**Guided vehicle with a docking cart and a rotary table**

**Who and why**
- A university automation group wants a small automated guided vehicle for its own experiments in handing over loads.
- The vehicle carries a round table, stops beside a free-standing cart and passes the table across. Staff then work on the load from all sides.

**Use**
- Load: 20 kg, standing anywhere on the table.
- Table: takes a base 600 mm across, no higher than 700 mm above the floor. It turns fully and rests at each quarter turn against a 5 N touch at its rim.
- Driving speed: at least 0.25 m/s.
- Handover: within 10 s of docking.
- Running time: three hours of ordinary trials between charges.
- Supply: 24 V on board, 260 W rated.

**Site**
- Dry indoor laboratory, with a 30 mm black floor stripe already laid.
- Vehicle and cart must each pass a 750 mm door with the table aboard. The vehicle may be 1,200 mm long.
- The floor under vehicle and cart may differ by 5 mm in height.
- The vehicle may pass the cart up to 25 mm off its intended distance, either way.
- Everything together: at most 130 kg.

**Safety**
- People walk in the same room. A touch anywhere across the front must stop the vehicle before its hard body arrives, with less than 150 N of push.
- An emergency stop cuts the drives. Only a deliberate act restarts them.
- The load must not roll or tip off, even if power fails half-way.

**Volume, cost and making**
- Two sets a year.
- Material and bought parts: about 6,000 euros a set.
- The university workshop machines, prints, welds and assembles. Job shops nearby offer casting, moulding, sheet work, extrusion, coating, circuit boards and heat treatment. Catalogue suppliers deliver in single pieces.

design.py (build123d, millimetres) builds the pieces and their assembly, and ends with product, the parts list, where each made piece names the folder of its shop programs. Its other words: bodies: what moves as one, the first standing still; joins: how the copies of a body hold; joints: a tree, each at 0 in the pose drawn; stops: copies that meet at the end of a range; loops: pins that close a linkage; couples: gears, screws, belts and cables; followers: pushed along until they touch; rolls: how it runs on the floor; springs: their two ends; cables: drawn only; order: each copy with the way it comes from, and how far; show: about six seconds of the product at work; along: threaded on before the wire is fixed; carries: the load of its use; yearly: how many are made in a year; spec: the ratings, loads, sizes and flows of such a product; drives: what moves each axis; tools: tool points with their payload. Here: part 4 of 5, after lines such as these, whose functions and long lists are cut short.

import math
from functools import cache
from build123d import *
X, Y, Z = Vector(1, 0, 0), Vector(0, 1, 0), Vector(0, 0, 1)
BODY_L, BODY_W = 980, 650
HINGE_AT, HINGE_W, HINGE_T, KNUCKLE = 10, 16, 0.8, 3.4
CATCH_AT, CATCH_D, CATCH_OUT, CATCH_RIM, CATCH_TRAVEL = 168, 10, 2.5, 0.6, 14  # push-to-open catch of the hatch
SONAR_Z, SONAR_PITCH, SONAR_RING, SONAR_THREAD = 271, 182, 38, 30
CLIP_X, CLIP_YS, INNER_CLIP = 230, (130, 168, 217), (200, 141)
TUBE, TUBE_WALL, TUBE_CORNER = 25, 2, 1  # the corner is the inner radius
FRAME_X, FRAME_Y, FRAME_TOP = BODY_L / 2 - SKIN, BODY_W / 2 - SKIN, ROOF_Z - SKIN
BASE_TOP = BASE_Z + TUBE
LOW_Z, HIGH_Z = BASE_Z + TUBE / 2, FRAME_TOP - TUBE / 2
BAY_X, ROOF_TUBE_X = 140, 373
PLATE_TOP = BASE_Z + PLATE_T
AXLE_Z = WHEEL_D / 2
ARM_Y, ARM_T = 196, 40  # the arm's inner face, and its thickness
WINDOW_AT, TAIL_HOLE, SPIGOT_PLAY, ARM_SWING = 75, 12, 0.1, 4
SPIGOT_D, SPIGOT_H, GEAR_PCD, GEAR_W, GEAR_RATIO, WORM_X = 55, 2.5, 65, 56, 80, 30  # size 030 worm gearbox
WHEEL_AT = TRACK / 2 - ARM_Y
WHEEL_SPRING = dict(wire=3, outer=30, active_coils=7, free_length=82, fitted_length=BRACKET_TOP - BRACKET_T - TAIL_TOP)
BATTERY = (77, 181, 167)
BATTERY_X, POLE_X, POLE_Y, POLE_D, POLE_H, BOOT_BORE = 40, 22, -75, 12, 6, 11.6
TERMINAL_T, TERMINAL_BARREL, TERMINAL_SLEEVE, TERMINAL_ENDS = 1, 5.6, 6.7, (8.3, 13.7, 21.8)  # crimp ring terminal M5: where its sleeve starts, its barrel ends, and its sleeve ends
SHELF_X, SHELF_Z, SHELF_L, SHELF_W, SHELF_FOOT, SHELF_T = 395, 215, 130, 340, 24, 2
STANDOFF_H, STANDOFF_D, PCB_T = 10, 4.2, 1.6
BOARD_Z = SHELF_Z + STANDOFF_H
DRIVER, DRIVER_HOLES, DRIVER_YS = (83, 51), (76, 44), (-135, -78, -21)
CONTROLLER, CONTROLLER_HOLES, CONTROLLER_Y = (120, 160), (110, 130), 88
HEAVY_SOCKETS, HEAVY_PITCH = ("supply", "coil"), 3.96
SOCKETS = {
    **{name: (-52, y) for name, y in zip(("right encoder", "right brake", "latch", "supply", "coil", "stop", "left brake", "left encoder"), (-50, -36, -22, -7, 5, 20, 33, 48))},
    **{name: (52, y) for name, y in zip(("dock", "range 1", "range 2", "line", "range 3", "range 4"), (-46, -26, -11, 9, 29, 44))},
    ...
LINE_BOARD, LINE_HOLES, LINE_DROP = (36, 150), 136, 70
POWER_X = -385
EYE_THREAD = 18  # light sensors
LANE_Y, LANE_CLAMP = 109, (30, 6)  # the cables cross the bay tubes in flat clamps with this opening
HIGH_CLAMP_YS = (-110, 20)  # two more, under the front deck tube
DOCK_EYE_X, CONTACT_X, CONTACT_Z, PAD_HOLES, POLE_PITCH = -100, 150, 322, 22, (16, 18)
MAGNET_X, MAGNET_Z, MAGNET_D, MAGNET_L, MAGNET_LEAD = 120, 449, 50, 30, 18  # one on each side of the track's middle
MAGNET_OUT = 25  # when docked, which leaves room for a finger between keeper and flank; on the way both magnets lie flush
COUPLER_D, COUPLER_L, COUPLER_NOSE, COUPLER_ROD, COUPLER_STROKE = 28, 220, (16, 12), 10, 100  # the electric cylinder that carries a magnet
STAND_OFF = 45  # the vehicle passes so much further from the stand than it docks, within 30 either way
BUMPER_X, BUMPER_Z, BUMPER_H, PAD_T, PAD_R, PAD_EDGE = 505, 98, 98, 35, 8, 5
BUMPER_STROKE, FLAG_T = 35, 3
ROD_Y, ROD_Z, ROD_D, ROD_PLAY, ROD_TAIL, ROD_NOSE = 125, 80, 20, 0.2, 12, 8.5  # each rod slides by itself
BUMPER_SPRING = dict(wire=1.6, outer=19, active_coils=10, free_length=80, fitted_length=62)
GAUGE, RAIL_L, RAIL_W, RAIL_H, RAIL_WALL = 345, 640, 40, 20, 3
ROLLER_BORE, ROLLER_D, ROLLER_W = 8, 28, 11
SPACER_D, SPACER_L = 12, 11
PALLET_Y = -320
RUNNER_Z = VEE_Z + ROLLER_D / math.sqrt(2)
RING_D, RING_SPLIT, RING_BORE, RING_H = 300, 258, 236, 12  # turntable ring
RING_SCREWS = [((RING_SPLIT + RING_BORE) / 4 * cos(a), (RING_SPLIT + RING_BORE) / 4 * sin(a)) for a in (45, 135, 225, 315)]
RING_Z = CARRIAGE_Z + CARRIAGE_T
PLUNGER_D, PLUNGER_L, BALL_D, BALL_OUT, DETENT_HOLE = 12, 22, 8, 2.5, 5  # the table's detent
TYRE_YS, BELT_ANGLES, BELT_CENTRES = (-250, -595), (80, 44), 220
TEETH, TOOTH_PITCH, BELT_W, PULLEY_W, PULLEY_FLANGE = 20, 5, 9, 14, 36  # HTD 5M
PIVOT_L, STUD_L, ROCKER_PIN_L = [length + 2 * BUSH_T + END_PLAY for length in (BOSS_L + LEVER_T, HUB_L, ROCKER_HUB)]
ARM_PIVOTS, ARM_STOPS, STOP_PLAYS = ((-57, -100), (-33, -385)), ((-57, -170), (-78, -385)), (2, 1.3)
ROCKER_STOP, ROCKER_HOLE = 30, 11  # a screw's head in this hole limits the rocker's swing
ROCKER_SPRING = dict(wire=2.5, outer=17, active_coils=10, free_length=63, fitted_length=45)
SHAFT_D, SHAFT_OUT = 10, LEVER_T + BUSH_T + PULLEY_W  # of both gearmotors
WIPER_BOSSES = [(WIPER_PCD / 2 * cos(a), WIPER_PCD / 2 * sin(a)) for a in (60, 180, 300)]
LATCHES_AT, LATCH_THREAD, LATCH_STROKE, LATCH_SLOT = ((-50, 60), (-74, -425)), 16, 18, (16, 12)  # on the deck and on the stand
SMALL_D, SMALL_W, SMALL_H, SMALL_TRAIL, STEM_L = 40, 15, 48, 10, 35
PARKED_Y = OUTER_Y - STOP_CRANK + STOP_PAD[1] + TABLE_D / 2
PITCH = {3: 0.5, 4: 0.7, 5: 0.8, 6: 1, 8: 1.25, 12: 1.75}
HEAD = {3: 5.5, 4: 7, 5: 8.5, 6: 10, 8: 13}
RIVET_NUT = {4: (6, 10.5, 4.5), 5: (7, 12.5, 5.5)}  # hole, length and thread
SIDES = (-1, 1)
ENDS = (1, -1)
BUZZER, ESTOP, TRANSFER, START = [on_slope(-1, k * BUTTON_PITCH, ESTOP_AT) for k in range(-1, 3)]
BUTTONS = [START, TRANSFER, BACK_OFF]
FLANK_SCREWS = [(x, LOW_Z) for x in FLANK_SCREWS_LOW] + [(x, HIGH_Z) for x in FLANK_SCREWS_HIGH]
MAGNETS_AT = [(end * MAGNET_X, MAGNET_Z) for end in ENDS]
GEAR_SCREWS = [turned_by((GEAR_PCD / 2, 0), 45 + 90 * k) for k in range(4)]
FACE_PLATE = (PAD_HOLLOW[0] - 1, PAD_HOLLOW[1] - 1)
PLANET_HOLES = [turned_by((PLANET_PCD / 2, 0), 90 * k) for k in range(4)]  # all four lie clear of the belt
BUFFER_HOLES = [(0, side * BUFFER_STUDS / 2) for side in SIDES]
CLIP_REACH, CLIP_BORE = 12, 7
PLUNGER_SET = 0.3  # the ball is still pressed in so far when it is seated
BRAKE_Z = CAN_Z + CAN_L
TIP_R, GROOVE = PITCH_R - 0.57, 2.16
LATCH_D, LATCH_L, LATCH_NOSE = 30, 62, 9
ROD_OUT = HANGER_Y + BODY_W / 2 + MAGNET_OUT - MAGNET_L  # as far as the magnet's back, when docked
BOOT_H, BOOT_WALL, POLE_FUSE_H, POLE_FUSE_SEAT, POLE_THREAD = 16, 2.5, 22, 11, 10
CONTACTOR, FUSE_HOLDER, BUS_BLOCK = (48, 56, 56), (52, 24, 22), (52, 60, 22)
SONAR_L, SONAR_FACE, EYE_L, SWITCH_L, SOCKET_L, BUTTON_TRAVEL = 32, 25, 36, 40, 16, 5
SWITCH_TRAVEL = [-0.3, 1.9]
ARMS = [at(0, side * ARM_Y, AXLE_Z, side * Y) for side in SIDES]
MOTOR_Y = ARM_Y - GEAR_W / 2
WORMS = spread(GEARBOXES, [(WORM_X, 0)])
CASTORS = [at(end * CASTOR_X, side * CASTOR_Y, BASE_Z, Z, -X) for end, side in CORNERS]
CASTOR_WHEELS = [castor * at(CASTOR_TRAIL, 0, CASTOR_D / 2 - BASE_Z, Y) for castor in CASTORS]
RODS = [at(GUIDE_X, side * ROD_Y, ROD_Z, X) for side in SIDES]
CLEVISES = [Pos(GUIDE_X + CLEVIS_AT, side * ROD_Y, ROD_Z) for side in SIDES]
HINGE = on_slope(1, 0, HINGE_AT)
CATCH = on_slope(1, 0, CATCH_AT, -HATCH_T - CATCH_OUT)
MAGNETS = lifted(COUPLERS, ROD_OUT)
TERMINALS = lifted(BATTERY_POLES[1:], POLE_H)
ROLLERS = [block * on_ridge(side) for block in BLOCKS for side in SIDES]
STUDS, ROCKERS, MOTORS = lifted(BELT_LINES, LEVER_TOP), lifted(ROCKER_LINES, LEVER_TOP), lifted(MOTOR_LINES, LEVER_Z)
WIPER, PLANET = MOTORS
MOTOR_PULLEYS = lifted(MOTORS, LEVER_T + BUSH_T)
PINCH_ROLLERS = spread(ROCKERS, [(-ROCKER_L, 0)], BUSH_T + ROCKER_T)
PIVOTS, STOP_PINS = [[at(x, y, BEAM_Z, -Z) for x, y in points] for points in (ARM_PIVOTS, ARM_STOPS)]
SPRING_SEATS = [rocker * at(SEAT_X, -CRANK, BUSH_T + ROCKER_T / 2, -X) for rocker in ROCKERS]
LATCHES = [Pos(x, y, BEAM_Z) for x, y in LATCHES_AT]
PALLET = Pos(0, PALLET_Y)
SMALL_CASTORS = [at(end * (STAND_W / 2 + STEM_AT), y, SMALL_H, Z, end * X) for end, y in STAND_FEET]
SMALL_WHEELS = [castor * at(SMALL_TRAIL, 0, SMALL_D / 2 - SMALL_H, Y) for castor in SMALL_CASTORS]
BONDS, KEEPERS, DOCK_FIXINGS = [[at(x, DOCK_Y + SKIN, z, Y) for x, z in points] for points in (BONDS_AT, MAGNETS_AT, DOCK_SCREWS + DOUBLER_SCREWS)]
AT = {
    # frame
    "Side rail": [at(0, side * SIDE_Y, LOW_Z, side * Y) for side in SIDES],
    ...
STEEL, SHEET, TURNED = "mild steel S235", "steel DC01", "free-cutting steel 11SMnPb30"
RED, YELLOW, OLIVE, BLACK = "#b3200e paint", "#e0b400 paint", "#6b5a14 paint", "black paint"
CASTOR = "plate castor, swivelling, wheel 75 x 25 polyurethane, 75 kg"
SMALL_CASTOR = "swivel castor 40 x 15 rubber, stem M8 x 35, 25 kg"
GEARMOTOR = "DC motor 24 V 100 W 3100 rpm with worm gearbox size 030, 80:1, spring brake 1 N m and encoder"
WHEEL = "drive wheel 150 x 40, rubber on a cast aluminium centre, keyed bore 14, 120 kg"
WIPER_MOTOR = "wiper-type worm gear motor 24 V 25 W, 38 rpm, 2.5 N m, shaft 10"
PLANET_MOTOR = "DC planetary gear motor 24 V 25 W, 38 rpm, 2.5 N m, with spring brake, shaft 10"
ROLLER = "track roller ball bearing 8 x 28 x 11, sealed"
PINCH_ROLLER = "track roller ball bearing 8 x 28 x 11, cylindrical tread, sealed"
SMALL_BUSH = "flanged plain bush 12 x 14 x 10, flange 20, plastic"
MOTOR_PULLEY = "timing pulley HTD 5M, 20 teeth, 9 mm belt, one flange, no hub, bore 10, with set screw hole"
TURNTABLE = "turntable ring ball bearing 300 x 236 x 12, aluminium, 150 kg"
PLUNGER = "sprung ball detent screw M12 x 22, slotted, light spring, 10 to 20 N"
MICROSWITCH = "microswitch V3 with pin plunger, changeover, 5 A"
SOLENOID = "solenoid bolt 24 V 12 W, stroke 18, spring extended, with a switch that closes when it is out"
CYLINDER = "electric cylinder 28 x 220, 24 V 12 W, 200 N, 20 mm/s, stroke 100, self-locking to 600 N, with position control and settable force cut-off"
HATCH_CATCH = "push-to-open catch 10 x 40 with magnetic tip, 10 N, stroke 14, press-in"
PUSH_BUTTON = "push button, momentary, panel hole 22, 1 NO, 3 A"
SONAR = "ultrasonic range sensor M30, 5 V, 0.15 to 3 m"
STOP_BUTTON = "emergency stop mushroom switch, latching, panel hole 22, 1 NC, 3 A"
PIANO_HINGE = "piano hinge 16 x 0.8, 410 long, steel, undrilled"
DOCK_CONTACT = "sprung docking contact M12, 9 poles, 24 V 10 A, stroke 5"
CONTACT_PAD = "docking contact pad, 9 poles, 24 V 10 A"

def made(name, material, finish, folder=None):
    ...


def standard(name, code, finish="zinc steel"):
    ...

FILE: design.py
def bought(name, code, material, grams, finish=None, threads=None, **more):
    return {name: {"bought": code, "material": material, "finish": finish or material, "grams": grams, **({"threads": threads} if threads else {}), **more}}


def thread(d, start, end, male=False, pitch=None):
    return {"male": male, "d": d, "pitch": pitch or PITCH[d], "from": start, "to": end}


def panel_nut(name, d, pitch, grams):
    return bought(name, f"panel nut M{d} x {pitch}, nylon", "PA6", grams, "black plastic", [thread(d, (0, 0, 0), (0, 0, 4), pitch=pitch)])


def steel_nut(name, d, pitch, grams):
    return bought(name, f"panel nut M{d} x {pitch}, steel", "zinc steel", grams, threads=[thread(d, (0, 0, 0), (0, 0, 4), pitch=pitch)])


def rivet_nut(name, d, grams):
    _, length, threaded = RIVET_NUT[d]
    return bought(name, f"blind rivet nut M{d}, small countersunk head, sheet 0.5 to 3, steel", "zinc steel", grams, threads=[thread(d, (0, 0, threaded - length), (0, 0, -length))])


def belt(name, centres, grams):
    length = 2 * centres + TEETH * TOOTH_PITCH
    return bought(name, f"timing belt round-tooth 5 mm, 9 wide, endless, {length} long, {length // TOOTH_PITCH} teeth", "rubber", grams, "black rubber", flexible=True)

PULLEY_THREAD = thread(4, (SHAFT_D / 2, 0, PULLEY_W / 2), (TIP_R - GROOVE, 0, PULLEY_W / 2))

# Screws and nuts without a nylon insert go in with medium thread-locker.
PIECES = {
    # frame
    **made("Side rail", STEEL, BLACK),
    **made("Cross tube", STEEL, BLACK),
    **made("Bay tube", STEEL, BLACK),
    **made("Deck tube", STEEL, BLACK),
    **made("Knee tube", STEEL, BLACK),
    **made("Corner post", STEEL, BLACK),
    **made("Mid post", STEEL, BLACK),
    **made("Slope tube", STEEL, BLACK),
    **made("Roof rail", STEEL, BLACK),
    **made("Front plate", STEEL, BLACK),
    **made("Rear plate", STEEL, BLACK),
    **made("Pivot lug", STEEL, BLACK),
    **made("Spring bracket", STEEL, BLACK),
    **made("Magnet hanger", STEEL, BLACK),
    **made("Catch block", STEEL, BLACK),
    **rivet_nut("Skin rivet nut", 4, 1.1),
    **rivet_nut("Frame rivet nut", 5, 1.6),
    # castors
    **bought("Castor top", CASTOR, "zinc steel", 153),
    **bought("Castor fork", CASTOR, "zinc steel", 150),
    **bought("Castor wheel", CASTOR, "rubber", 87, "grey rubber"),
    **standard("Castor bolt", "ISO4762 M8x20"),
    **standard("Castor nut", "ISO7040 M8"),
    # wheel drives
    **made("Drive arm", "aluminium 6061-T6", "aluminium"),
    **bought("Arm bush", "flanged plain bush 12 x 14 x 12, flange 20, plastic", "PA6", 0.94, "dark grey plastic"),
    **made("Axle", "steel C45", "steel"),
    **standard("Axle inner ring", "BEARING 6202", "steel"),
    **standard("Axle outer ring", "BEARING 6202", "steel"),
    **made("Bearing retainer", SHEET, "zinc steel"),
    **bought("Axle key", "parallel key DIN6885 A 5 x 5 x 25, steel C45", "steel C45", 4.7, "steel"),
    **bought("Gear case", GEARMOTOR, "aluminium A380", 800, "blue paint", [thread(6, (x, side * GEAR_W / 2, z), (x, side * (GEAR_W / 2 - 13), z)) for side in SIDES for x, z in GEAR_SCREWS]),
    **bought("Gear output", GEARMOTOR, "phosphor bronze", 300, "bronze"),
    **bought("Motor can", GEARMOTOR, "steel", 850, "black paint"),
    **bought("Motor rotor", GEARMOTOR, "steel", 500, "copper"),
    **bought("Motor brake", GEARMOTOR, "zinc steel", 330),
    **bought("Motor encoder", GEARMOTOR, "PA6", 30, "black plastic"),
    **standard("Gearbox screw", "ISO4762 M6x50"),
    **bought("Wheel centre", WHEEL, "aluminium A356", 440, "aluminium"),
    **bought("Wheel tyre", WHEEL, "rubber", 240, "black rubber"),
    **bought("Axle washer", "shaft end washer M6, 20 x 3, zinc steel", "zinc steel", 6.6),
    **standard("Axle screw", "ISO4762 M6x16"),
    **made("Pivot pin", "steel C45", "blackened steel"),
    **standard("Pivot clip", "DIN6799 9"),
    **made("Wheel spring", "spring steel", "steel"),
    **standard("Spring bolt", "ISO4017 M8x120"),
    **standard("Spring bolt nut", "ISO4032 M8"),
    **made("Bump stop", "rubber NR", "black rubber"),
    **made("Droop stop", "rubber NR", "black rubber"),
    **standard("Droop washer", "ISO7089 M8"),
    **standard("Droop nut", "ISO7040 M8"),
    # supply
    **made("Battery tray", SHEET, BLACK),
    **made("Battery divider", SHEET, BLACK),
    **standard("Tray screw", "ISO7380 M5x16"),
    **bought("Battery", "sealed lead-acid battery 12 V 20 Ah, 181 x 77 x 167", "ABS", 5700, "dark grey plastic",
             [thread(5, (end * POLE_X, POLE_Y, BATTERY[2] + POLE_H), (end * POLE_X, POLE_Y, BATTERY[2] + POLE_H - POLE_THREAD)) for end in ENDS]),
    **bought("Pole fuse", "battery terminal fuse 40 A 58 V, insulated, for an M5 pole", "PA6", 30, "red plastic"),
    **standard("Pole screw", "ISO4762 M5x12"),
    **bought("Pole terminal", "crimp ring terminal M5, yellow, 4-6 mm2", "copper", 1.6, "tin"),
    **standard("Terminal screw", "ISO4762 M5x8"),
    **bought("Pole boot", "insulating right-angle boot for a 12 mm battery terminal with a ring lug", "rubber", 4.5, "black rubber"),
    **made("Battery clamp", STEEL, BLACK),
    **standard("Tie rod", "ROD M6x140"),
    **standard("Tie nut", "ISO4032 M6"),
    **standard("Clamp nut", "ISO7040 M6"),
    **bought("Contactor", "DC contactor 40 A, coil 24 V 3 W", "PA6", 220, "black plastic"),
    **bought("Fuse holder", "fuse holder with 25 A 32 V fuse", "PA6", 45, "red plastic"),
    **bought("Charge fuse", "fuse holder with 7.5 A 32 V fuse", "PA6", 45, "red plastic"),
    **bought("Control fuse", "fuse holder with 5 A 32 V fuse", "PA6", 45, "red plastic"),
    **bought("Bus block", "distribution terminal block, 2 poles of 3 studs, 60 A, finger-safe with cover", "PA6", 120, "grey plastic"),
    **standard("Power screw", "ISO4762 M4x10"),
    **bought("Stop button", STOP_BUTTON, "PA6", 42, "yellow plastic", [thread(22, (0, 0, 0), (0, 0, -13), True, 1.5)]),
    **bought("Stop button head", STOP_BUTTON, "PA6", 14, "red plastic"),
    **bought("Push button", PUSH_BUTTON, "PA6", 36, "black plastic", [thread(22, (0, 0, 0), (0, 0, -13), True, 1.5)]),
    **bought("Push button cap", PUSH_BUTTON, "PA6", 2, "white plastic"),
    **bought("Buzzer", "panel buzzer with flashing lamp, 24 V 0.5 W, 80 dB, panel hole 22", "PC", 30, "orange plastic", [thread(22, (0, 0, 0), (0, 0, -13), True, 1.5)]),
    **bought("Main switch", "battery main switch 24 V 50 A, panel hole 22", "PA6", 80, "red plastic", [thread(22, (0, 0, 0), (0, 0, -13), True, 1.5)]),
    **panel_nut("Switch nut", 22, 1.5, 4),
    **bought("Charge socket", "charging socket, 2 poles, female, 7 A, panel hole 16", "zinc alloy", 12, "nickel", [thread(16, (0, 0, 0), (0, 0, -12), True, 1)]),
    **bought("Link socket", "panel socket for a pendant or radio, 4 poles, female, panel hole 16", "zinc alloy", 12, "nickel", [thread(16, (0, 0, 0), (0, 0, -12), True, 1)]),
    **panel_nut("Socket nut", 16, 1, 3),
    # controls
    **made("Electronics tray", "aluminium 5052-H32", "aluminium"),
    **standard("Electronics screw", "ISO4762 M4x8"),
    **standard("Board post", "STANDOFF M3x12"),
    **bought("Motor driver", "DC motor driver module 6 to 30 V, 20 A, with current limit, 83 x 51", "FR4", 45, "black plastic"),
    **bought("Transfer driver", "DC motor driver module 6 to 30 V, 2 channels of 10 A, each with current limit, 83 x 51", "FR4", 45, "black plastic"),
    **made("Controller board", "FR4", "green"),
    **standard("Board screw", "ISO4762 M3x6"),
    **made("Line board", "FR4", "green"),
    **bought("Line post", "hexagon standoff M4 x 70, female-female, 7 across flats, brass", "brass", 22, "brass", [thread(4, (0, 0, 0), (0, 0, 10)), thread(4, (0, 0, LINE_DROP), (0, 0, LINE_DROP - 10))]),
    **standard("Line screw", "ISO4762 M4x10"),
    **bought("Range sensor", SONAR, "PBT", 45, "black plastic", [thread(SONAR_THREAD, (0, 0, 0), (0, 0, -SONAR_L), True, 1.5)]),
    **bought("Range sensor face", SONAR, "stainless steel 304", 5, "dark grey paint"),
    **panel_nut("Range sensor nut", SONAR_THREAD, 1.5, 6),
    **bought("Light sensor", "photoelectric sensor M18, diffuse with background suppression, 24 V, NPN, range set from 20 to 100", "PBT", 25, "black plastic", [thread(EYE_THREAD, (0, 0, 0), (0, 0, -EYE_L), True, 1)]),
    **bought("Dock sensor", "photoelectric sensor M18, retro-reflective, polarised, 24 V, NPN, range 20 to 500", "PBT", 25, "black plastic", [thread(EYE_THREAD, (0, 0, 0), (0, 0, -EYE_L), True, 1)]),
    **panel_nut("Light sensor nut", EYE_THREAD, 1, 3),
    **bought("Cable clip", "nylon cable clamp for 7 mm, M4", "PA6", 1, "black plastic"),
    **standard("Clip screw", "ISO7380 M4x10", "blackened steel"),
    **standard("Clip nut", "ISO10511 M4"),
    **bought("Cable clamp", "self-adhesive flat cable clamp, opening 30 x 6, foam lined", "PA6", 2.2, "grey plastic"),
    # skin
    **made("Hood", SHEET, RED),
    **made("Hatch", SHEET, RED),
    **bought("Fixed leaf", PIANO_HINGE, "mild steel S235", 36, "black paint"),
    **bought("Moving leaf", PIANO_HINGE, "mild steel S235", 28, "black paint"),
    **bought("Catch barrel", HATCH_CATCH, "acetal (POM)", 2.6, "grey plastic"),
    **bought("Catch plunger", HATCH_CATCH, "acetal (POM)", 2.1, "grey plastic"),
    **standard("Hood screw", "ISO7380 M4x12", "blackened steel"),
    **made("Right panel", SHEET, RED),
    **made("Left panel", SHEET, RED),
    **made("Skirt strip", "rubber EPDM", "black rubber"),
    **standard("Flank screw", "ISO7380 M4x12", "blackened steel"),
    **bought("Dock pad", CONTACT_PAD, "PA6", 39, "black plastic", [thread(4, (0, side * PAD_HOLES, 0), (0, side * PAD_HOLES, 8)) for side in SIDES]),
    **bought("Dock pad strip", CONTACT_PAD, "brass", 1.9, "brass"),
    **standard("Dock pad screw", "ISO7380 M4x8"),
    **bought("Dock magnet", "electro-permanent holding magnet 50 x 30, 500 N, released by 24 V 10 W", "steel", 380, "zinc steel", [thread(6, (0, 0, 0), (0, 0, 10))]),
    **bought("Coupler body", CYLINDER, "aluminium 6061", 400, "aluminium", [thread(COUPLER_NOSE[0], (0, 0, 0), (0, 0, COUPLER_NOSE[1]), True, 1)]),
    **bought("Coupler rod", CYLINDER, "stainless steel 304", 92, "steel", [thread(6, (0, 0, ROD_OUT), (0, 0, ROD_OUT + 8), True)]),
    **steel_nut("Coupler nut", 16, 1, 3.5),
    **bought("Lead bush", "cable bush 5 x 7 x 6, flange 10, nylon", "PA6", 0.17, "black plastic"),
    # bumper
    **made("Bumper guide", "acetal (POM)", "white plastic"),
    **standard("Guide screw", "ISO4762 M6x25"),
    **bought("Bumper switch", MICROSWITCH, "PBT", 6, "black plastic"),
    **bought("Switch plunger", MICROSWITCH, "PBT", 0.1, "red plastic"),
    **standard("Switch screw", "ISO4762 M3x20"),
    **made("Bumper plate", SHEET, BLACK),
    **made("Bumper bar", STEEL, BLACK),
    **made("Bumper pad", "foam", "black rubber"),
    **made("Number plate", "aluminium 5052-H32", "white paint"),
    **made("Bumper rod", TURNED, "zinc steel"),
    **bought("Clevis pin", "clevis pin ISO2341 B 8 x 30, 2 mm cross hole, zinc-plated", "free-cutting steel", 15.3, "zinc steel"),
    **bought("Split pin", "split pin ISO1234 2 x 16, zinc-plated steel", "mild steel", 0.4, "zinc steel", flexible=True),
    **standard("Rod screw", "ISO7380 M6x12"),
    **made("Bumper flag", STEEL, "zinc steel"),
    **made("Bumper spring", "spring steel", "steel"),
    # rails and rollers
    **made("Deck rail", STEEL, RED),
    **standard("Rail screw", "ISO4762 M5x20"),
    **made("Deck block", STEEL, RED, "roller_block"),
    **made("Stand block", STEEL, YELLOW, "roller_block"),
    **standard("Block screw", "ISO10642 M5x20", "blackened steel"),
    **rivet_nut("Block rivet nut", 5, 1.6),
    **made("Roller spacer", TURNED, "zinc steel"),
    **bought("Roller inner ring", ROLLER, "bearing steel 100Cr6", 9, "steel"),
    **bought("Roller outer ring", ROLLER, "bearing steel 100Cr6", 27, "steel"),
    **standard("Roller screw", "ISO7380 M8x30", "blackened steel"),
    **made("Upright", SHEET, RED),
    **made("Edging", "rubber EPDM", "black rubber"),
    **standard("Upright screw", "ISO7380 M4x16", "blackened steel"),
    **made("Drive beam", STEEL, RED),
    **made("Deck lip", STEEL, RED),
    **made("Outer lip", STEEL, RED),
    **bought("Home buffer", "polyurethane stop buffer 64 x 22 x 19 on a steel base, two studs M5 x 12", "TPU", 45, "#d8d2c4 plastic", [thread(5, (x, y, 0), (x, y, -12), True) for x, y in BUFFER_HOLES]),
    **standard("Buffer nut", "ISO4032 M5"),
    # friction drives
    **made("Rocker", STEEL, "zinc steel"),
    **bought("Rocker bush", "flanged plain bush 12 x 14 x 6, flange 20, plastic", "PA6", 0.5, "dark grey plastic"),
    **made("Rocker pin", TURNED, "blackened steel"),
    **standard("Rocker stop", "ISO4762 M5x8"),
    **made("Pinch spacer", TURNED, "zinc steel", "roller_spacer"),
    **bought("Pinch inner ring", PINCH_ROLLER, "bearing steel 100Cr6", 9, "steel"),
    **bought("Pinch outer ring", PINCH_ROLLER, "bearing steel 100Cr6", 29, "steel"),
    **standard("Pinch screw", "ISO7380 M8x30", "blackened steel"),
    **made("Deck arm", STEEL, OLIVE),
    **made("Stand arm", STEEL, OLIVE),
    **made("Spring post", STEEL, OLIVE),
    **made("Pivot boss", STEEL, OLIVE),
    **bought("Pivot bush", SMALL_BUSH, "PA6", 0.8, "dark grey plastic"),
    **made("Pivot post", TURNED, "blackened steel"),
    **standard("Pivot screw", "ISO7380 M6x12", "blackened steel"),
    **made("Stop pin", TURNED, "blackened steel", "pivot_post"),
    **made("Rocker spring", "spring steel", "steel"),
    **standard("Seat screw", "ISO4762 M6x12"),
    **standard("Crank screw", "ISO4762 M6x12"),
    **made("Friction hub", "aluminium 6061-T6", "aluminium"),
    **made("Friction tyre", "TPU", "#e6e2d6 plastic"),
    **bought("Wheel pulley", "timing pulley HTD 5M, 20 teeth, 9 mm belt, no hub, bore 18", "aluminium 6061", 22, "dark grey paint"),
    **bought("Hub bush", SMALL_BUSH, "PA6", 0.8, "dark grey plastic"),
    **made("Wheel stud", TURNED, "blackened steel"),
    **standard("Stud screw", "ISO7380 M6x12", "blackened steel"),
    **bought("Deck gearbox", WIPER_MOTOR, "aluminium A380", 400, "aluminium", [thread(6, (x, y, 0), (x, y, -14)) for x, y in WIPER_BOSSES]),
    **bought("Deck motor", WIPER_MOTOR, "steel", 560, "black paint"),
    **bought("Deck motor shaft", WIPER_MOTOR, "steel", 36, "steel"),
    **standard("Deck motor screw", "ISO7380 M6x16"),
    **bought("Stand motor", PLANET_MOTOR, "steel", 1300, "#3a3420 paint", [thread(5, (x, y, 0), (x, y, -10)) for x, y in PLANET_HOLES]),
    **bought("Stand motor shaft", PLANET_MOTOR, "steel", 36, "steel"),
    **standard("Stand motor screw", "ISO7380 M5x12"),
    **bought("Deck pulley", MOTOR_PULLEY, "aluminium 6061", 22, "dark grey paint", [PULLEY_THREAD]),
    **bought("Stand pulley", MOTOR_PULLEY, "aluminium 6061", 22, "dark grey paint", [PULLEY_THREAD]),
    **standard("Pulley screw", "ISO4026 M4x6"),
    **belt("Deck belt", BELT_CENTRES, 16),
    **belt("Stand belt", BELT_CENTRES, 16),
    **made("Belt guard", "PA12", "#6b5a14 plastic"),
    **standard("Guard screw", "ISO4762 M4x12"),
    **bought("Latch body", SOLENOID, "zinc steel", 240, "zinc steel", [thread(LATCH_THREAD, (0, 0, 0), (0, 0, LATCH_NOSE), True, 1)]),
    **bought("Latch bolt", SOLENOID, "steel", 20, "steel"),
    **steel_nut("Latch nut", LATCH_THREAD, 1, 3.5),
    # carriage and table
    **made("Carriage plate", STEEL, YELLOW),
    **made("Runner", STEEL, YELLOW),
    **made("Drive strip", STEEL, YELLOW),
    **made("Hook strip", STEEL, YELLOW),
    **made("Home dog", STEEL, YELLOW),
    **bought("Inner ring", TURNTABLE, "aluminium 6061", 260, "aluminium", [thread(5, (x, y, 0), (x, y, RING_H - 1)) for x, y in RING_SCREWS]),
    **bought("Outer ring", TURNTABLE, "aluminium 6061", 540, "aluminium"),
    **standard("Ring screw", "ISO7380 M5x12"),
    **bought("Detent body", PLUNGER, "mild steel", 14.8, "blackened steel", [thread(PLUNGER_D, (0, 0, 0), (0, 0, -PLUNGER_L), True)]),
    **bought("Detent ball", PLUNGER, "hardened steel", 2.1, "steel"),
    **standard("Detent nut", "ISO4035 M12"),
    **made("Detent ring", "spring steel", "blackened steel"),
    **made("Table", "aluminium 5052-H32", YELLOW),
    **made("Table rib", "aluminium 6061-T6", YELLOW),
    **standard("Table screw", "ISO10642 M4x20"),
    # stand
    **made("Stand side", STEEL, YELLOW),
    **made("Stand end", STEEL, YELLOW),
    **made("Stop end", STEEL, YELLOW),
    **made("Dock sill", STEEL, YELLOW),
    **made("Dock head", STEEL, YELLOW),
    **made("Outer leg", STEEL, YELLOW),
    **made("Dock leg", STEEL, YELLOW),
    **made("Castor bracket", STEEL, YELLOW),
    **made("Arm rest", STEEL, YELLOW),
    **standard("Rest bolt", "ISO4017 M8x20"),
    **standard("Rest nut", "ISO4035 M8"),
    **made("Bridge", STEEL, YELLOW),
    **made("Stand lip", STEEL, YELLOW),
    **standard("Bridge screw", "ISO7380 M6x16"),
    **standard("Bridge nut", "ISO7040 M6"),
    **made("Stand rail", STEEL, YELLOW),
    **bought("Stand castor stem", SMALL_CASTOR, "zinc steel", 27, "zinc steel", [thread(8, (0, 0, 0), (0, 0, STEM_L), True)]),
    **bought("Stand castor fork", SMALL_CASTOR, "zinc steel", 26),
    **bought("Stand castor wheel", SMALL_CASTOR, "rubber", 18, "black rubber"),
    **standard("Stem nut", "ISO7040 M8"),
    **standard("Stem washer", "ISO7089 M8"),
    **made("Dock panel", SHEET, YELLOW),
    **standard("Dock screw", "ISO7380 M4x10"),
    **standard("Dock nut", "ISO10511 M4"),
    **made("Doubler", STEEL, YELLOW),
    **standard("Bond screw", "ISO7380 M4x8"),
    **standard("Bond nut", "ISO4032 M4"),
    **made("Contact plate", "acetal (POM)", "#c9c0a4 plastic"),
    **bought("Dock contact", DOCK_CONTACT, "PA6", 38, "black plastic", [thread(12, (0, 0, 0), (0, 0, -16), True, 1)]),
    **bought("Dock contact tip", DOCK_CONTACT, "brass", 6, "brass"),
    **panel_nut("Contact nut", 12, 1, 2),
    **bought("Reflector", "prism reflector 20 x 40, self-adhesive", "acrylic", 3, "white plastic"),
    **bought("Keeper", "armature plate 64 for a holding magnet, on a rubber mount, stud M6", "steel", 170, "zinc steel", [thread(6, (0, 0, 0), (0, 0, -14), True)]),
    **standard("Keeper nut", "ISO7040 M6"),
    **made("End stop", "structural steel S355", "#26282a paint"),
    **made("Stop rib", "structural steel S355", "#26282a paint"),
    **made("Stop backing", STEEL, YELLOW),
    **made("Stop pad", "rubber NR", "black rubber"),
    **standard("Stop screw", "ISO7380 M6x16", "blackened steel"),
    **standard("Stop washer", "ISO7089 M6"),
}


def copies(*names, share=(0, 1)):
    """The copies of these pieces; share = (k, n) takes the k-th of n equal runs of each."""
    k, n = share
    return [f"{name}-{i + 1}" for name in names for i in range(k * len(AT[name]) // n, (k + 1) * len(AT[name]) // n)]


def some(name, *numbers):
    return [f"{name}-{n}" for n in numbers]


def place_of(copy):
    name, _, number = copy.rpartition("-")
    return AT[name][int(number) - 1]


def point(place, x=0, y=0, z=0):
    return [round(v, 3) for v in (place * Pos(x, y, z)).position]


def way_of(place, x=0, y=0, z=1):
    return [round(v, 5) for v in (place * Pos(x, y, z)).position - place.position]


# ---------------------------------------------------------------- bodies and joints
WHEEL_NAMES, DRIVE_NAMES, BUTTON_NAMES = ("right", "left"), ("deck", "stand"), ("start button", "transfer button", "back-off button")
COUPLER_NAMES = ("front coupler", "rear coupler")
STAND_PIECES = ["Stand side", "Stand end", "Stop end", "Dock sill", "Dock head", "Outer leg", "Dock leg", "Castor bracket", "Stand rail", "Stand block",
                "Arm rest", "Rest bolt", "Rest nut", "Bridge", "Stand lip", "Bridge screw", "Bridge nut", "Keeper", "Keeper nut", "Stem washer", "Dock nut",
                "Stand castor stem", "Stem nut", "Dock panel", "Dock screw", "Doubler", "Bond screw", "Bond nut", "Contact plate", "Dock contact", "Dock contact tip", "Contact nut",
                "Reflector", "End stop", "Stop rib", "Stop backing", "Stop pad", "Stop screw", "Stop washer"]
BODIES = {
    "vehicle": copies("Side rail"),
    "bumper": copies("Bumper plate", "Bumper bar", "Bumper pad", "Number plate"),
    **{f"{name} rod": copies("Bumper rod", "Clevis pin", "Split pin", "Rod screw", "Bumper flag", share=(k, 2)) for k, name in enumerate(WHEEL_NAMES)},
    "hatch": copies("Hatch", "Moving leaf"),
    "catch": copies("Catch plunger"),
    "latch": ["Latch bolt-1"],
    "stand latch": ["Latch bolt-2"],
    **{name: copies("Coupler rod", "Dock magnet", share=(k, 2)) for k, name in enumerate(COUPLER_NAMES)},
    "stop button": copies("Stop button head"),
    **{name: [cap] for name, cap in zip(BUTTON_NAMES, copies("Push button cap"))},
    "carriage": copies("Carriage plate", "Runner", "Drive strip", "Hook strip", "Home dog", "Inner ring", "Ring screw", "Detent body", "Detent nut"),
    "table": copies("Table", "Table rib", "Table screw", "Outer ring", "Detent ring"),
    "detent": copies("Detent ball"),
    "stand": copies(*STAND_PIECES) + ["Light sensor-4", "Light sensor nut-4"]
    + copies("Block rivet nut", "Block screw", "Roller spacer", "Roller inner ring", "Roller screw", "Pivot post", "Stop pin", "Pivot screw", "Latch body", "Latch nut", share=(1, 2)),
    "deck arm": copies("Deck arm", "Deck gearbox", "Deck motor", "Deck motor screw", "Deck belt"),
    "stand arm": copies("Stand arm", "Stand motor", "Stand motor screw", "Stand belt", "Belt guard", "Guard screw"),
    "deck motor": ["Deck motor shaft-1", "Deck pulley-1", "Pulley screw-1"],
    "stand motor": ["Stand motor shaft-1", "Stand pulley-1", "Pulley screw-2"],
}


def joint(name, kind, on, place, axis=None, moves=None, **more):
    return {"name": name, "type": kind, "on": on, "moves": moves or name, "at": point(place), "axis": list(axis) if axis else way_of(place), **more}


HOME, PARKED = -PALLET_Y, PARKED_Y - PALLET_Y
ARM_FLOATS = [math.degrees(play / math.dist(pivot, pin)) for play, pivot, pin in zip(STOP_PLAYS, ARM_PIVOTS, ARM_STOPS)]  # until the arm meets the stop pin in its hole
BUMPER_SWING = math.degrees(math.atan2(BUMPER_X + TUBE - BODY_L / 2, ROD_Y + FACE_PLATE[0] / 2))  # until the plate's end meets the hood
ROCKER_SWING = math.degrees((ROCKER_HOLE - HEAD[5]) / 2 / ROCKER_STOP)
HATCH_PUSH, HATCH_SWING = -math.degrees((CATCH_OUT - CATCH_RIM) / (CATCH_AT + 6 - HINGE_AT)), 190
DRIVE_OFF = Vector(-700, -STAND_OFF - MAGNET_OUT, 0)
JOINTS = [
    joint("transfer", "slide", "vehicle", Pos(0, 0, RUNNER_Z), Y, "carriage", range=[PARKED, HOME], lifts_off=True, comes_out=True),
    joint("table", "hinge", "carriage", PALLET * Pos(0, 0, RING_Z), holds_by=["Detent ball-1", "Detent ring-1"]),
    joint("detent", "slide", "carriage", AT["Detent ball"][0], range=[PLUNGER_SET - BALL_OUT, 0]),
    joint("latch", "slide", "vehicle", LATCHES[0], range=[0, LATCH_STROKE], after={"transfer": HOME}),
    # Struck between its rods, the bumper pushes both in. Struck at the left end, it swings about the right pin, and at the right end as far about the left one.
    joint("bumper", "slide", "vehicle", RODS[0], moves="right rod", range=[-BUMPER_STROKE, 0]),
    joint("bumper swing", "hinge", "right rod", CLEVISES[0], moves="bumper", range=[0, BUMPER_SWING], after={"bumper": 0}),
    joint("left rod", "slide", "vehicle", RODS[1], range=[-BUMPER_STROKE, 0]),
    joint("hatch", "hinge", "vehicle", HINGE * Pos(0, 0, KNUCKLE / 2), Y, range=[HATCH_PUSH, HATCH_SWING], holds_by="hand"),
    joint("catch", "slide", "vehicle", CATCH, range=[-CATCH_OUT, CATCH_TRAVEL]),
    joint("stop button", "slide", "vehicle", ESTOP, range=[-BUTTON_TRAVEL, 0], holds_by=["Stop button head-1", "Stop button-1"]),
    *[joint(name, "slide", "vehicle", place, range=[-BUTTON_TRAVEL, 0], holds_by="hand") for name, place in zip(BUTTON_NAMES, BUTTONS)],
    # The vehicle creeps until its dock sensor has found both edges of the reflector, and stops between them, within 3 mm.
    # Both couplers then run right out, their magnets take the keepers, and they draw the stand in until both stand at 0, which sets gap and yaw.
    *[joint(name, "slide", "vehicle", magnet, range=[-MAGNET_OUT, COUPLER_STROKE - MAGNET_OUT], after={"transfer": HOME}) for name, magnet in zip(COUPLER_NAMES, MAGNETS)],
    joint("undock", "slide", COUPLER_NAMES[0], KEEPERS[0], DRIVE_OFF.normalized(), "stand", range=[0, DRIVE_OFF.length], loose=True,
          after={"transfer": HOME, **dict.fromkeys(COUPLER_NAMES, STAND_OFF)}),
    joint("stand latch", "slide", "stand", LATCHES[1], range=[0, LATCH_STROKE], after={"transfer": PARKED}),
]
for k, name in enumerate(WHEEL_NAMES):
    BODIES[f"{name} arm"] = copies("Drive arm", "Arm bush", "Axle outer ring", "Bearing retainer", "Gear case", "Motor can", "Motor brake", "Motor encoder", "Gearbox screw", share=(k, 2))
    BODIES[f"{name} wheel"] = copies("Axle", "Axle inner ring", "Axle key", "Gear output", "Wheel centre", "Wheel tyre", "Axle washer", "Axle screw", share=(k, 2))
    BODIES[f"{name} rotor"] = copies("Motor rotor", share=(k, 2))
    BODIES[f"{name} switch"] = copies("Switch plunger", share=(k, 2))
    JOINTS += [
        joint(f"{name} arm", "hinge", "vehicle", ARMS[k] * Pos(BAY_X, 0, ARM_T / 2), Y, range=[-ARM_SWING, ARM_SWING]),
        joint(f"{name} wheel", "hinge", f"{name} arm", ARMS[k] * Pos(0, 0, WHEEL_AT), Y),
        joint(f"{name} rotor", "hinge", f"{name} arm", WORMS[k]),
        joint(f"{name} switch", "slide", "vehicle", AT["Switch plunger"][k], range=SWITCH_TRAVEL),
    ]
for k, (name, on, away) in enumerate(zip(DRIVE_NAMES, ("vehicle", "stand"), (PARKED, HOME))):
    BODIES[f"{name} arm"] += copies("Spring post", "Pivot boss", "Pivot bush", "Wheel stud", "Rocker pin", "Stud screw", "Rocker stop", "Seat screw", "Rocker spring", share=(k, 2))
    BODIES[f"{name} rocker"] = copies("Rocker", "Rocker bush", "Crank screw", "Pinch spacer", "Pinch inner ring", "Pinch screw", share=(k, 2))
    BODIES[f"{name} pinch roller"] = copies("Pinch outer ring", share=(k, 2))
    BODIES[f"{name} friction wheel"] = copies("Friction hub", "Friction tyre", "Wheel pulley", "Hub bush", share=(k, 2))
    JOINTS += [
        joint(f"{name} arm", "hinge", on, PIVOTS[k] * Pos(0, 0, PIVOT_L / 2), Z, range=[-ARM_FLOATS[k], ARM_FLOATS[k]], after={"transfer": away}),
        joint(f"{name} rocker", "hinge", f"{name} arm", ROCKERS[k] * Pos(0, 0, ROCKER_PIN_L / 2), range=[-ROCKER_SWING, ROCKER_SWING], after={"transfer": away}),
        joint(f"{name} pinch roller", "hinge", f"{name} rocker", PINCH_ROLLERS[k] * Pos(0, 0, SPACER_L + ROLLER_W / 2)),
        joint(f"{name} friction wheel", "hinge", f"{name} arm", STUDS[k] * Pos(0, 0, STUD_L / 2)),
        joint(f"{name} motor", "hinge", f"{name} arm", MOTOR_PULLEYS[k]),
    ]
for name, on, forks, wheels in (("castor", "vehicle", CASTORS, CASTOR_WHEELS), ("stand castor", "stand", SMALL_CASTORS, SMALL_WHEELS)):
    for n, (fork, wheel) in enumerate(zip(forks, wheels), 1):
        BODIES[f"{name} {n}"], BODIES[f"{name} wheel {n}"] = [f"{name.capitalize()} fork-{n}"], [f"{name.capitalize()} wheel-{n}"]
        JOINTS += [joint(f"{name} {n}", "hinge", on, fork), joint(f"{name} wheel {n}", "hinge", f"{name} {n}", wheel)]
for n, roller in enumerate(AT["Roller outer ring"], 1):
    BODIES[f"roller {n}"] = [f"Roller outer ring-{n}"]
    JOINTS.append(joint(f"roller {n}", "hinge", "vehicle" if n <= len(ROLLERS) / 2 else "stand", roller * Pos(0, 0, ROLLER_W / 2)))

LOOPS = [{"between": ["bumper", "left rod"], "type": "slot", "at": point(CLEVISES[1]), "axis": list(Z), "along": list(Y)}]


def stop(name, value, *between):
    return {"joint": name, "at": value, "between": list(between)}


STOPS = [
    stop("transfer", PARKED, "Table-1", "Stop pad-1"),
    stop("transfer", HOME, "Home dog-1", "Home buffer-1"),
    *[stop(name, value, copy, f"Bumper guide-{n}") for n, name in enumerate(("bumper", "left rod"), 1) for value, copy in ((0, f"Bumper flag-{n}"), (-BUMPER_STROKE, "Bumper bar-1"))],
    stop("bumper swing", 0, "Bumper flag-2", "Bumper guide-2"),
    stop("bumper swing", BUMPER_SWING, "Bumper plate-1", "Hood-1"),
    stop("hatch", HATCH_PUSH, "Hatch-1", "Catch barrel-1"),
    stop("hatch", HATCH_SWING, "Moving leaf-1", "Fixed leaf-1"),
    *[stop(f"{name} arm", way * ARM_SWING, f"Drive arm-{n}", f"{piece}-{n}") for n, name in enumerate(WHEEL_NAMES, 1) for way, piece in ((1, "Bump stop"), (-1, "Droop stop"))],
    *[stop(f"{name} rocker", way * ROCKER_SWING, f"Rocker-{n}", f"Rocker stop-{n}") for n, name in enumerate(DRIVE_NAMES, 1) for way in SIDES],
]


def spring(copy, fixed, moving, length):
    """A coil spring that stands on its fixed seat and presses the moving body at its other end."""
    return {"copy": copy, "from": [fixed, point(place_of(copy))], "to": [moving, point(place_of(copy), z=length)]}


SPRINGS = [
    *[spring(f"Wheel spring-{n}", f"{name} arm", "vehicle", WHEEL_SPRING["fitted_length"]) for n, name in enumerate(WHEEL_NAMES, 1)],
    *[spring(f"Bumper spring-{n}", "vehicle", f"{name} rod", BUMPER_SPRING["fitted_length"]) for n, name in enumerate(WHEEL_NAMES, 1)],
    *[spring(f"Rocker spring-{n}", f"{name} arm", f"{name} rocker", ROCKER_SPRING["fitted_length"]) for n, name in enumerate(DRIVE_NAMES, 1)],
]

# The deck's tyre drives the strip for the first 530 mm from home, and the stand's from 315 to the end stop.
COUPLES = [
    *[{"follows": f"{name} rotor", "drive": f"{name} wheel", "ratio": GEAR_RATIO, "between": [f"Motor rotor-{n}", f"Gear output-{n}"], "unit": True} for n, name in enumerate(WHEEL_NAMES, 1)],
    {"follows": "deck friction wheel", "drive": "transfer", "between": ["Friction tyre-1", "Drive strip-1"], "friction": True},
    *[{"follows": f"{name} motor", "drive": f"{name} friction wheel", "between": [f"{name.capitalize()} pulley-1", f"Wheel pulley-{n}"], "belt": f"{name.capitalize()} belt-1"}
      for n, name in enumerate(DRIVE_NAMES, 1)],
]

FOLLOWERS = [
    {"joint": "detent", "between": ["Detent ball-1", "Detent ring-1"], "toward": 1},
    {"joint": "catch", "between": ["Catch plunger-1", "Hatch-1"], "toward": 1},
    *[{"joint": f"{name} rocker", "between": [f"Pinch outer ring-{n}", "Drive strip-1"], "toward": -1} for n, name in enumerate(DRIVE_NAMES, 1)],
    *[{"joint": f"{name} switch", "between": [f"Switch plunger-{n}", f"Bumper flag-{n}"], "toward": 1} for n, name in enumerate(WHEEL_NAMES, 1)],
]

# Wheels: 0.31 N m x 80 x 0.42, and 0.30 m/s; the drivers' current limit sets the peak.
# Dock: two magnets of 500 N, 240 apart, hold 120 N m, or 180 N sideways at the stand's outer end. Each coupler is set to cut off at 60 N, which rolls the stand and presses the contacts.
DRIVES = [
    *[{"joint": f"{name} wheel", "by": [f"Motor can-{n}", f"Motor rotor-{n}"], "rated": 10, "peak": 16, "speed": 232, "brake": True} for n, name in enumerate(WHEEL_NAMES, 1)],
    {"joint": "transfer", "by": ["Deck gearbox-1", "Deck motor shaft-1"], "rated": 60, "peak": 70, "speed": 100},
    {"joint": "stand friction wheel", "by": ["Stand motor-1", "Stand motor shaft-1"], "rated": 2.3, "peak": 6, "speed": 228, "brake": True},
    *[{"joint": name, "by": [f"Latch body-{n}", f"Latch bolt-{n}"], "rated": 8, "peak": 12, "speed": 80} for n, name in enumerate(("latch", "stand latch"), 1)],
    *[{"joint": name, "by": [f"Coupler body-{n}", f"Coupler rod-{n}"], "rated": 200, "peak": 200, "speed": 20} for n, name in enumerate(COUPLER_NAMES, 1)],
]


# ---------------------------------------------------------------- joins
def joined(kind, firsts, seconds):
    """Joins two lists of copies in their order; each of the shorter list takes an equal run of the longer."""
    count = max(len(firsts), len(seconds))
    return [[firsts[k * len(firsts) // count], seconds[k * len(seconds) // count], kind] for k in range(count)]


def across(kind, firsts, seconds):
    return [[a, b, kind] for a in firsts for b in seconds]


JOINS = [
    # frame: MIG fillet and butt welds
    *across("weld", some("Cross tube", 1, 2) + copies("Bay tube", "Front plate", "Rear plate"), copies("Side rail")),
    *joined("weld", copies("Front plate", "Rear plate"), some("Cross tube", 1, 2)),
    *joined("weld", copies("Corner post", "Mid post"), copies("Side rail") * 4),
    *joined("weld", copies("Corner post"), copies("Knee tube")),
    *joined("weld", copies("Slope tube"), copies("Knee tube")),
    *joined("weld", copies("Slope tube", "Mid post"), copies("Roof rail") * 4),
    *across("weld", some("Cross tube", 3, 4) + copies("Deck tube"), copies("Roof rail")),
    *joined("weld", copies("Pivot lug"), ["Bay tube-1"]),
    *joined("weld", copies("Spring bracket"), ["Bay tube-2"]),
    *joined("weld", copies("Magnet hanger"), ["Roof rail-1"]),
    ["Catch block-1", "Cross tube-3", "weld"], ["Battery divider-1", "Battery tray-1", "weld"], ["Bumper bar-1", "Bumper plate-1", "weld"],
    *across("weld", copies("Upright", "Deck lip"), ["Drive beam-1"]), ["Outer lip-1", "Upright-2", "weld"],
    # hood: spot welds; the hinge is masked for coating and painted afterwards
    ["Fixed leaf-1", "Hood-1", "weld"], ["Moving leaf-1", "Hatch-1", "weld"],
    # stand, levers and pallet: MIG welds; the ribs are stitched to the table by TIG
    *across("weld", copies("Stand end", "Dock sill"), some("Stand side", 1, 2)),
    *across("weld", copies("Stop end", "Dock head"), some("Stand side", 3, 4) + copies("Stand rail")),
    *joined("weld", copies("Outer leg", "Dock leg") * 2, some("Stand side", 1, 2, 1, 2, 3, 4, 3, 4)),
    *joined("weld", copies("Outer leg", "Dock leg") * 2, copies("Stand end", "Dock sill", "Stop end", "Dock head")),
    *joined("weld", copies("Castor bracket"), ["Outer leg-1", "Dock leg-1", "Outer leg-2", "Dock leg-2"]),
    *joined("weld", copies("Stand rail"), some("Stand side", 3, 4)),
    ["Doubler-1", "Dock head-1", "weld"], ["Stop rib-1", "End stop-1", "weld"],
    *joined("weld", copies("Stand lip"), ["Bridge-1"]),
    *across("weld", ["Arm rest-1"], ["Stand rail-1", "Stand side-3"]),
    *joined("weld", copies("Pivot boss", "Spring post"), copies("Deck arm", "Stand arm") * 2),
    *joined("weld", copies("Runner", "Drive strip", "Hook strip", "Home dog"), copies("Carriage plate")),
    *joined("weld", copies("Table rib"), copies("Table")),
    *joined("crimp", copies("Skin rivet nut"), some("Cross tube", 3, 3, 4, 4) + copies("Roof rail") * 4 + some("Knee tube", 1, 1, 1, 1, 2, 2, 2, 2) + some("Cross tube", 1, 1, 2, 2)
            + [f"{'Side' if z == LOW_Z else 'Roof'} rail-{n}" for n in (1, 2) for _, z in FLANK_SCREWS] + copies("Roof rail") * 2),
    *joined("crimp", copies("Frame rivet nut"), ["Bay tube-2", "Bay tube-1", *some("Deck tube", 1, 1, 2, 2)]),
    *joined("crimp", copies("Block rivet nut"), copies("Deck rail", "Stand rail")),
    *joined("press", copies("Board post"), copies("Electronics tray")),
    # bushes, bearings, keys and rubber
    *joined("press", copies("Arm bush"), copies("Drive arm")),
    *joined("press", copies("Axle inner ring"), copies("Axle")),
    *joined("press", copies("Axle key"), copies("Axle")),
    *joined("press", copies("Bump stop", "Droop stop"), copies("Spring bolt") * 2),
    *joined("press", copies("Pivot bush"), copies("Pivot boss")),
    *joined("press", copies("Hub bush"), copies("Friction hub")),
    *joined("press", copies("Rocker bush"), copies("Rocker")),
    *joined("press", copies("Wheel pulley"), copies("Friction hub")),
    *joined("press", copies("Pole boot"), some("Battery", 2, 1, 1)),
    *joined("press", copies("Lead bush"), copies("Magnet hanger")),
    ["Catch barrel-1", "Catch block-1", "press"],
    *joined("glue", copies("Friction tyre"), copies("Friction hub")),
    *joined("glue", copies("Skirt strip"), copies("Right panel", "Left panel")),
    *joined("glue", copies("Edging"), copies("Upright")),
    *joined("glue", copies("Cable clamp"), some("Bay tube", 1, 2, 1) + ["Deck tube-1"]),
    ["Bumper pad-1", "Bumper plate-1", "glue"], ["Number plate-1", "Bumper pad-1", "glue"], ["Stop pad-1", "End stop-1", "glue"], ["Reflector-1", "Dock panel-1", "glue"],
]


# ---------------------------------------------------------------- order of assembly
def put(what, way=None, travel=60):
    """Steps that bring copies in along way, or each down its own z."""
    steps = {}
    for copy in what:
        steps.setdefault(tuple(way if way is not None else way_of(place_of(copy))), []).append(copy)
    return [{"put": names, "from": list(direction), "travel": travel} for direction, names in steps.items()]


def each(*names, share=(0, 1), way=None, travel=60):
    """One piece after the other."""
    return [step for name in names for step in put(copies(name, share=share), way, travel)]


def group(name, first, *steps):
    return [{"group": name, "steps": [{"put": first}, *[step for run in steps for step in run]]}]


def led_in(copy, *path):
    """A step of several straight moves, from the place outward."""
    return [{"put": [copy] if isinstance(copy, str) else copy, "path": [list(move) for move in path]}]


def wound(copy):
    """An endless belt is slipped over the wheel, then onto the open side of the motor's pulley, and tightened in the motor's slots"""
    return [{"put": [copy], "in_place": "wound"}]


def wheel_module(k):
    name, out, half = WHEEL_NAMES[k], SIDES[k] * Y, (k, 2)
    inner, outer = 2 * k + 1, 2 * k + 2
    return [
        *group(f"{name} axle", copies("Axle", share=half),
               put([f"Axle inner ring-{inner}", f"Axle outer ring-{inner}"], -out, 70), put([f"Axle inner ring-{outer}", f"Axle outer ring-{outer}"], out, 70)),
        *group(f"{name} drive", copies("Drive arm", share=half), each("Arm bush", share=half, travel=20), put([f"@{name} axle"], -out, 100),
               each("Bearing retainer", share=half, way=-out, travel=70), each("Axle key", share=half, travel=10),
               put(copies("Gear case", "Gear output", "Motor can", "Motor rotor", "Motor brake", "Motor encoder", share=half), -out, 70), each("Gearbox screw", share=half),
               put(copies("Wheel centre", "Wheel tyre", share=half), out, 70), each("Axle washer", "Axle screw", share=half)),
        *put([f"@{name} drive"], -Z, 330),
    ]


def friction_drive(k, *motor):
    """An arm, built complete on the bench. The rocker is slid against its spring, and its stop then holds it while the pin goes in."""
    name, half, piece = DRIVE_NAMES[k], (k, 2), DRIVE_NAMES[k].capitalize()
    toward_roller = Vector(way_of(SPRING_SEATS[k]))
    guard = each("Belt guard", "Guard screw") if k else []
    return [
        *group(f"{name} wheel", copies("Friction hub", share=half), each("Wheel pulley", share=half, way=-Z, travel=20), each("Friction tyre", "Hub bush", share=half, travel=25)),
        *group(f"{name} rocker", copies("Rocker", share=half), each("Rocker bush", "Crank screw", "Pinch spacer", share=half, travel=15),
               put(copies("Pinch inner ring", "Pinch outer ring", share=half), travel=12), each("Pinch screw", share=half, travel=35)),
        *group(f"{name} drive", [f"{piece} arm-1"], each("Pivot boss", "Spring post", share=half, way=Z, travel=10), each("Pivot bush", "Seat screw", share=half, travel=15),
               each("Rocker spring", share=half, travel=10),
               put([f"@{name} rocker"], toward_roller, 20), each("Rocker stop", "Rocker pin", share=half, travel=20),
               put([f"@{name} wheel"], Z, 40), each("Wheel stud", share=half), each("Stud screw", share=half, travel=20),
               put(copies(*motor), -Z), each(f"{piece} motor screw", f"{piece} pulley", travel=25), each("Pulley screw", share=half, travel=15), wound(f"{piece} belt-1"), guard),
    ]


def hung(k):
    """An arm and a latch go under the deck's cover, or under the stand's bridge."""
    half = (k, 2)
    return [*put(copies("Latch body", "Latch bolt", share=half), -Z), *each("Latch nut", share=half, travel=25), *put([f"@{DRIVE_NAMES[k]} drive"], -Z),
            *each("Pivot post", "Stop pin", "Pivot screw", share=half, travel=30)]


def rollers(k):
    half = (k, 2)
    rings = [step for n in copies("Roller spacer", share=half) for step in put([n.replace("spacer", ring) for ring in ("inner ring", "outer ring")], travel=12)]
    return [*each("Block screw", share=half, travel=15), *each("Roller spacer", share=half, travel=15), *rings, *each("Roller screw", share=half, travel=35)]


# Each weldment is finished, drilled and coated before anything is screwed to it; the steps leave that out
ORDER = [
    {"put": ["Side rail-1"]},
    *put(some("Cross tube", 1, 2) + copies("Bay tube"), Y), *put(["Side rail-2"], Y), *each("Front plate", "Rear plate", "Pivot lug", way=-Z), *each("Spring bracket", way=Z),
    *each("Corner post", "Mid post", "Knee tube", "Slope tube", "Roof rail", way=Z), *put(some("Cross tube", 3, 4) + copies("Deck tube"), Z),
    *each("Magnet hanger", "Catch block", way=-Z), *each("Skin rivet nut", "Frame rivet nut", "Cable clamp", travel=15),
    *[step for k in range(4) for step in put(copies("Castor top", "Castor fork", "Castor wheel", share=(k, 4)), -Z)], *each("Castor bolt"), *each("Castor nut", travel=20),
    *each("Bumper guide", way=-Z), *each("Guide screw"),
    *[step for k in range(2) for step in put(copies("Bumper switch", "Switch plunger", share=(k, 2)), -Y, 18)], *each("Switch screw", travel=30),
    *each("Spring bolt", travel=130), *each("Spring bolt nut", travel=125), *each("Bump stop", "Wheel spring", way=-Z, travel=125),
    *wheel_module(0), *wheel_module(1), *put(["Pivot pin-1"], Y), *put(["Pivot pin-2"], -Y), *each("Pivot clip", way=-X, travel=20),
    *each("Droop stop", "Droop washer", "Droop nut", way=-Z, travel=25),
    *group("tray", ["Battery tray-1"], each("Battery divider", way=Z, travel=100)), *put(["@tray"], Z, 100), *each("Tray screw"),
    *each("Tie rod"), *put(some("Tie nut", 1, 2), Z, 135), *put(some("Tie nut", 3, 4), travel=90),
    *each("Contactor", "Fuse holder", "Charge fuse", "Control fuse", "Bus block", "Power screw"),
    *each("Line post", way=-Z), *put(some("Line screw", 1, 2)), *each("Line board", way=-Z), *put(some("Line screw", 3, 4)),
    *group("electronics", ["Electronics tray-1"], each("Board post", way=-Z, travel=15)), *led_in("@electronics", 30 * Z, 200 * X), *each("Electronics screw"), *each("Motor driver", "Transfer driver", "Controller board", "Board screw", travel=20),
    *[step for k in range(2) for step in put(copies("Coupler body", "Coupler rod", share=(k, 2)), Y)], *each("Coupler nut", "Lead bush", "Dock magnet", travel=45), *put(copies("Catch barrel", "Catch plunger")),
    *group("hatch", ["Hatch-1"], put(copies("Fixed leaf", "Moving leaf"))),
    *group("hood", ["Hood-1"], put(["@hatch"], way_of(HINGE), 150),
           put(some("Light sensor", 1, 2, 3)), put(some("Light sensor nut", 1, 2, 3)), each("Clip screw", "Cable clip", "Clip nut", travel=15)),
    *put(["@hood"], Z, 530), *each("Hood screw"),
    *[step for k in range(4) for step in put(copies("Range sensor", "Range sensor face", share=(k, 4)))], *each("Range sensor nut", travel=35),
    *put(copies("Stop button", "Stop button head")), *[step for k in range(3) for step in put(copies("Push button", "Push button cap", share=(k, 3)))],
    *each("Buzzer", "Main switch", "Charge socket", "Link socket"), *each("Switch nut", "Socket nut", travel=42),
    *group("bumper", ["Bumper plate-1"], each("Bumper bar", "Bumper rod", way=-X), each("Clevis pin", "Split pin", travel=35), each("Bumper pad", "Number plate"), each("Bumper spring", way=-X, travel=75)),
    *put(["@bumper"], X, 190), *each("Bumper flag", way=-X, travel=15), *each("Rod screw", travel=15),
    *friction_drive(0, "Deck gearbox", "Deck motor", "Deck motor shaft"),
    *group("deck cover", ["Drive beam-1"], put(["Upright-1"], X), put(["Upright-2"], -X), each("Deck lip", "Outer lip", way=Z), each("Edging", "Home buffer", "Buffer nut", travel=20), hung(0)),
    *put(["@deck cover"], Z, 80), *each("Upright screw", "Deck rail", "Rail screw"), *each("Block rivet nut", share=(0, 2), travel=15), *each("Deck block"), *rollers(0),
    *group("right flank", ["Right panel-1"], put(["Skirt strip-1"]), put(copies("Dock pad", "Dock pad strip")), each("Dock pad screw"), each("Dock sensor"), put(["Light sensor nut-5"])), *put(["@right flank"], -Y),
    # The batteries go in last, and are changed, through the left flank.
    *led_in("Battery-1", 110 * Z, -88 * X, 450 * Y), *led_in("Battery-2", 110 * Z, -8 * X, 450 * Y), *led_in("Battery clamp-1", 75 * Z, 450 * Y), *each("Clamp nut", travel=15),
    *[step for copy in copies("Pole terminal", "Terminal screw", "Pole boot", "Pole fuse") for step in led_in(copy, 75 * Z, 450 * Y)], *each("Pole screw", travel=30),
    *group("left flank", ["Left panel-1"], put(["Skirt strip-2"])), *put(["@left flank"], Y), *each("Flank screw"),
    *friction_drive(1, "Stand motor", "Stand motor shaft"),
    *group("bridge", ["Bridge-1"], each("Stand lip", way=Z), put(["Light sensor-4"]), put(["Light sensor nut-4"]), hung(1)),
    *group("stand", ["Stand side-1"], each("Stand end", "Dock sill", way=Z), put(["Stand side-2"], -X), each("Outer leg", "Dock leg", way=Z),
           put(some("Stand side", 3, 4), Z), each("Stop end", "Dock head", "Stand rail", "Castor bracket", way=Z), each("Arm rest", "Doubler", way=-Z),
           each("Block rivet nut", share=(1, 2), travel=15), each("Stem washer", way=-Z, travel=10),
           *[put(copies("Stand castor stem", "Stand castor fork", "Stand castor wheel", share=(k, 4)), -Z, 35) for k in range(4)], each("Stem nut", travel=30),
           each("Dock panel", "Dock screw", "Bond screw", "Reflector", "Keeper", way=Y), each("Dock nut", "Bond nut", "Keeper nut", travel=15),
           put(copies("Dock contact", "Dock contact tip")), each("Contact plate", "Contact nut", travel=20),
           put(["Rest nut-1"]), each("Rest bolt"), put(["Rest nut-2"]), put(["@bridge"], Z, 130), each("Bridge screw"), led_in(copies("Bridge nut"), -300 * Z, -700 * Y),
           each("Stand block"), rollers(1)),
    *put(["@stand"], -Y, 100),
    *group("table", ["Table-1"], each("Table rib"), each("Detent ring", way=-Z), put(copies("Inner ring", "Outer ring"), -Z), each("Table screw")),
    *group("pallet", ["Carriage plate-1"], each("Runner", "Drive strip", "Hook strip", "Home dog", way=-Z), put(copies("Detent body", "Detent ball"), -Z, 30), each("Detent nut"),
           put(["@table"], Z), each("Ring screw")),
    # The pallet is run in over the stand's outer end, with its hooks under the lips, and the end stop then shuts it in.
    *put(["@pallet"], -Y, 1100),
    *group("end stop", ["End stop-1"], each("Stop rib", way=-Y), each("Stop pad")), *each("Stop backing"), *put(["@end stop"], -Y), *each("Stop washer", "Stop screw"),
]

# ---------------------------------------------------------------- cables
def cable(d, colour, *route, bend=None):
    """A cable along straight runs, with a bend at each corner. A body's name in the route holds for the corners after it."""
    body, corners = "vehicle", []
    for item in route:
        if isinstance(item, str):
            body = item
        else:
            corners.append((body, Vector(item)))
    runs = [b - a for (_, a), (_, b) in zip(corners, corners[1:])]
    through = [(*corners[0], runs[0])]
    for k, (body, corner) in enumerate(corners[1:-1]):
        before, after = runs[k : k + 2]
        room = min(before.length * (0.48 if k else 0.95), after.length * (0.48 if k + 2 < len(runs) else 0.95), bend or 8 * d)
        through += [(body, corner - before.normalized() * room, before), (body, corner + after.normalized() * room, after)]
    through.append((*corners[-1], runs[-1]))
    return {"d": d, "finish": f"{colour} rubber", "through": [[on, [round(v, 1) for v in p], [round(v, 3) for v in way.normalized()]] for on, p, way in through]}


def off_stud(x, y, top, z):
    """From a terminal straight up to z."""
    return [(x, y, top), (x, y, z)]


def off_terminal(k):
    """Out of the ring terminal on a battery's pole, toward the clamp."""
    return [point(TERMINALS[k], x, 0, TERMINAL_BARREL / 2) for x in (TERMINAL_ENDS[1], TERMINAL_ENDS[2] + 33)]


def off_socket(name, z, pin=0):
    """Out of a socket of the controller; pin counts half pitches from its middle, for the single wires of a pair."""
    return off_stud(SHELF_X + SOCKETS[name][0], CONTROLLER_Y + SOCKETS[name][1] + HEAVY_PITCH / 2 * pin, BOARD_Z + PCB_T, z)


def off_driver(k, y):
    """Out of the terminals of a motor driver, toward the rear."""
    return [(SHELF_X - 40, DRIVER_YS[k] + y, BOARD_Z + 9), (SHELF_X - 100, DRIVER_YS[k] + y, BOARD_Z + 9)]


def off_back(place, depth, lead=40):
    """Out of the back of a panel part."""
    return [point(place, z=-depth), point(place, z=-depth - lead)]


def onto_arm(k, slot, x, z):
    """Through the clamp over the arm's pivot, then up to the wheel motor, with two bends for slack."""
    y = SIDES[k] * MOTOR_Y
    return [(BAY_X + 70, y + 8 * slot, LANE_Z), (BAY_X - 31, y + 8 * slot, LANE_Z), f"{WHEEL_NAMES[k]} arm", (BAY_X - 31, y + 8 * slot, z), (x, y, z)]


STUD_TOP, CONTACTOR_TOP = PLATE_TOP + BUS_BLOCK[2] + 8, PLATE_TOP + CONTACTOR[2] + 8
PLUS_X, MINUS_X = POWER_X - 15, POWER_X + 15  # the bus block's two rows of studs
LANE_X, LANE_Z = 220, BASE_TOP + 4  # the cables cross the bay tubes, drive power, panel and link on the right, control supply, coil and stop loop on the left
MOTOR_Z = AXLE_Z + BRAKE_Z
CLIP_LINE = (CLIP_X + CLIP_REACH, FRAME_TOP - CLIP_BORE / 2 - 1)
INNER_LINE = INNER_CLIP[0] + CLIP_REACH
RISER_X, RISER_Z = 75, 360
STAND_MOTOR = PLANET.position


def lane(side, k):
    """The k-th cable of a lane, from the rear to the front."""
    return [(end * LANE_X, side * (LANE_Y + 5.5 * (k - 2)), LANE_Z) for end in (-1, 1)]


def overhead(n, slot):
    """Forward through a clamp under the front deck tube."""
    return [(GAUGE / 2 + end * 45, HIGH_CLAMP_YS[n] + 6 * slot, FRAME_TOP - TUBE - 4) for end in (-1, 1)]


def over_coupler(slot):
    """Up behind the front coupler, and forward over it through the right clamp."""
    _, y, z = overhead(0, slot)[1]
    return [(RISER_X, y, RISER_Z), (RISER_X, y, z), overhead(0, slot)[1]]


def off_magnet(k):
    """Through the hanger's bush, and down into a loop that takes up the coupler's stroke."""
    x = MAGNETS_AT[k][0] + MAGNET_LEAD
    return [COUPLER_NAMES[k], *off_back(MAGNETS[k] * Pos(MAGNET_LEAD, 0), 0, ROD_OUT + COUPLER_STROKE), "vehicle", (x, -225, 335 - 15 * k)]


def forward(k, socket, pin=0):
    foot, top = off_socket(socket, 262, pin)
    return [*lane(1, k), (LANE_X + 60, *top[1:]), top, foot]
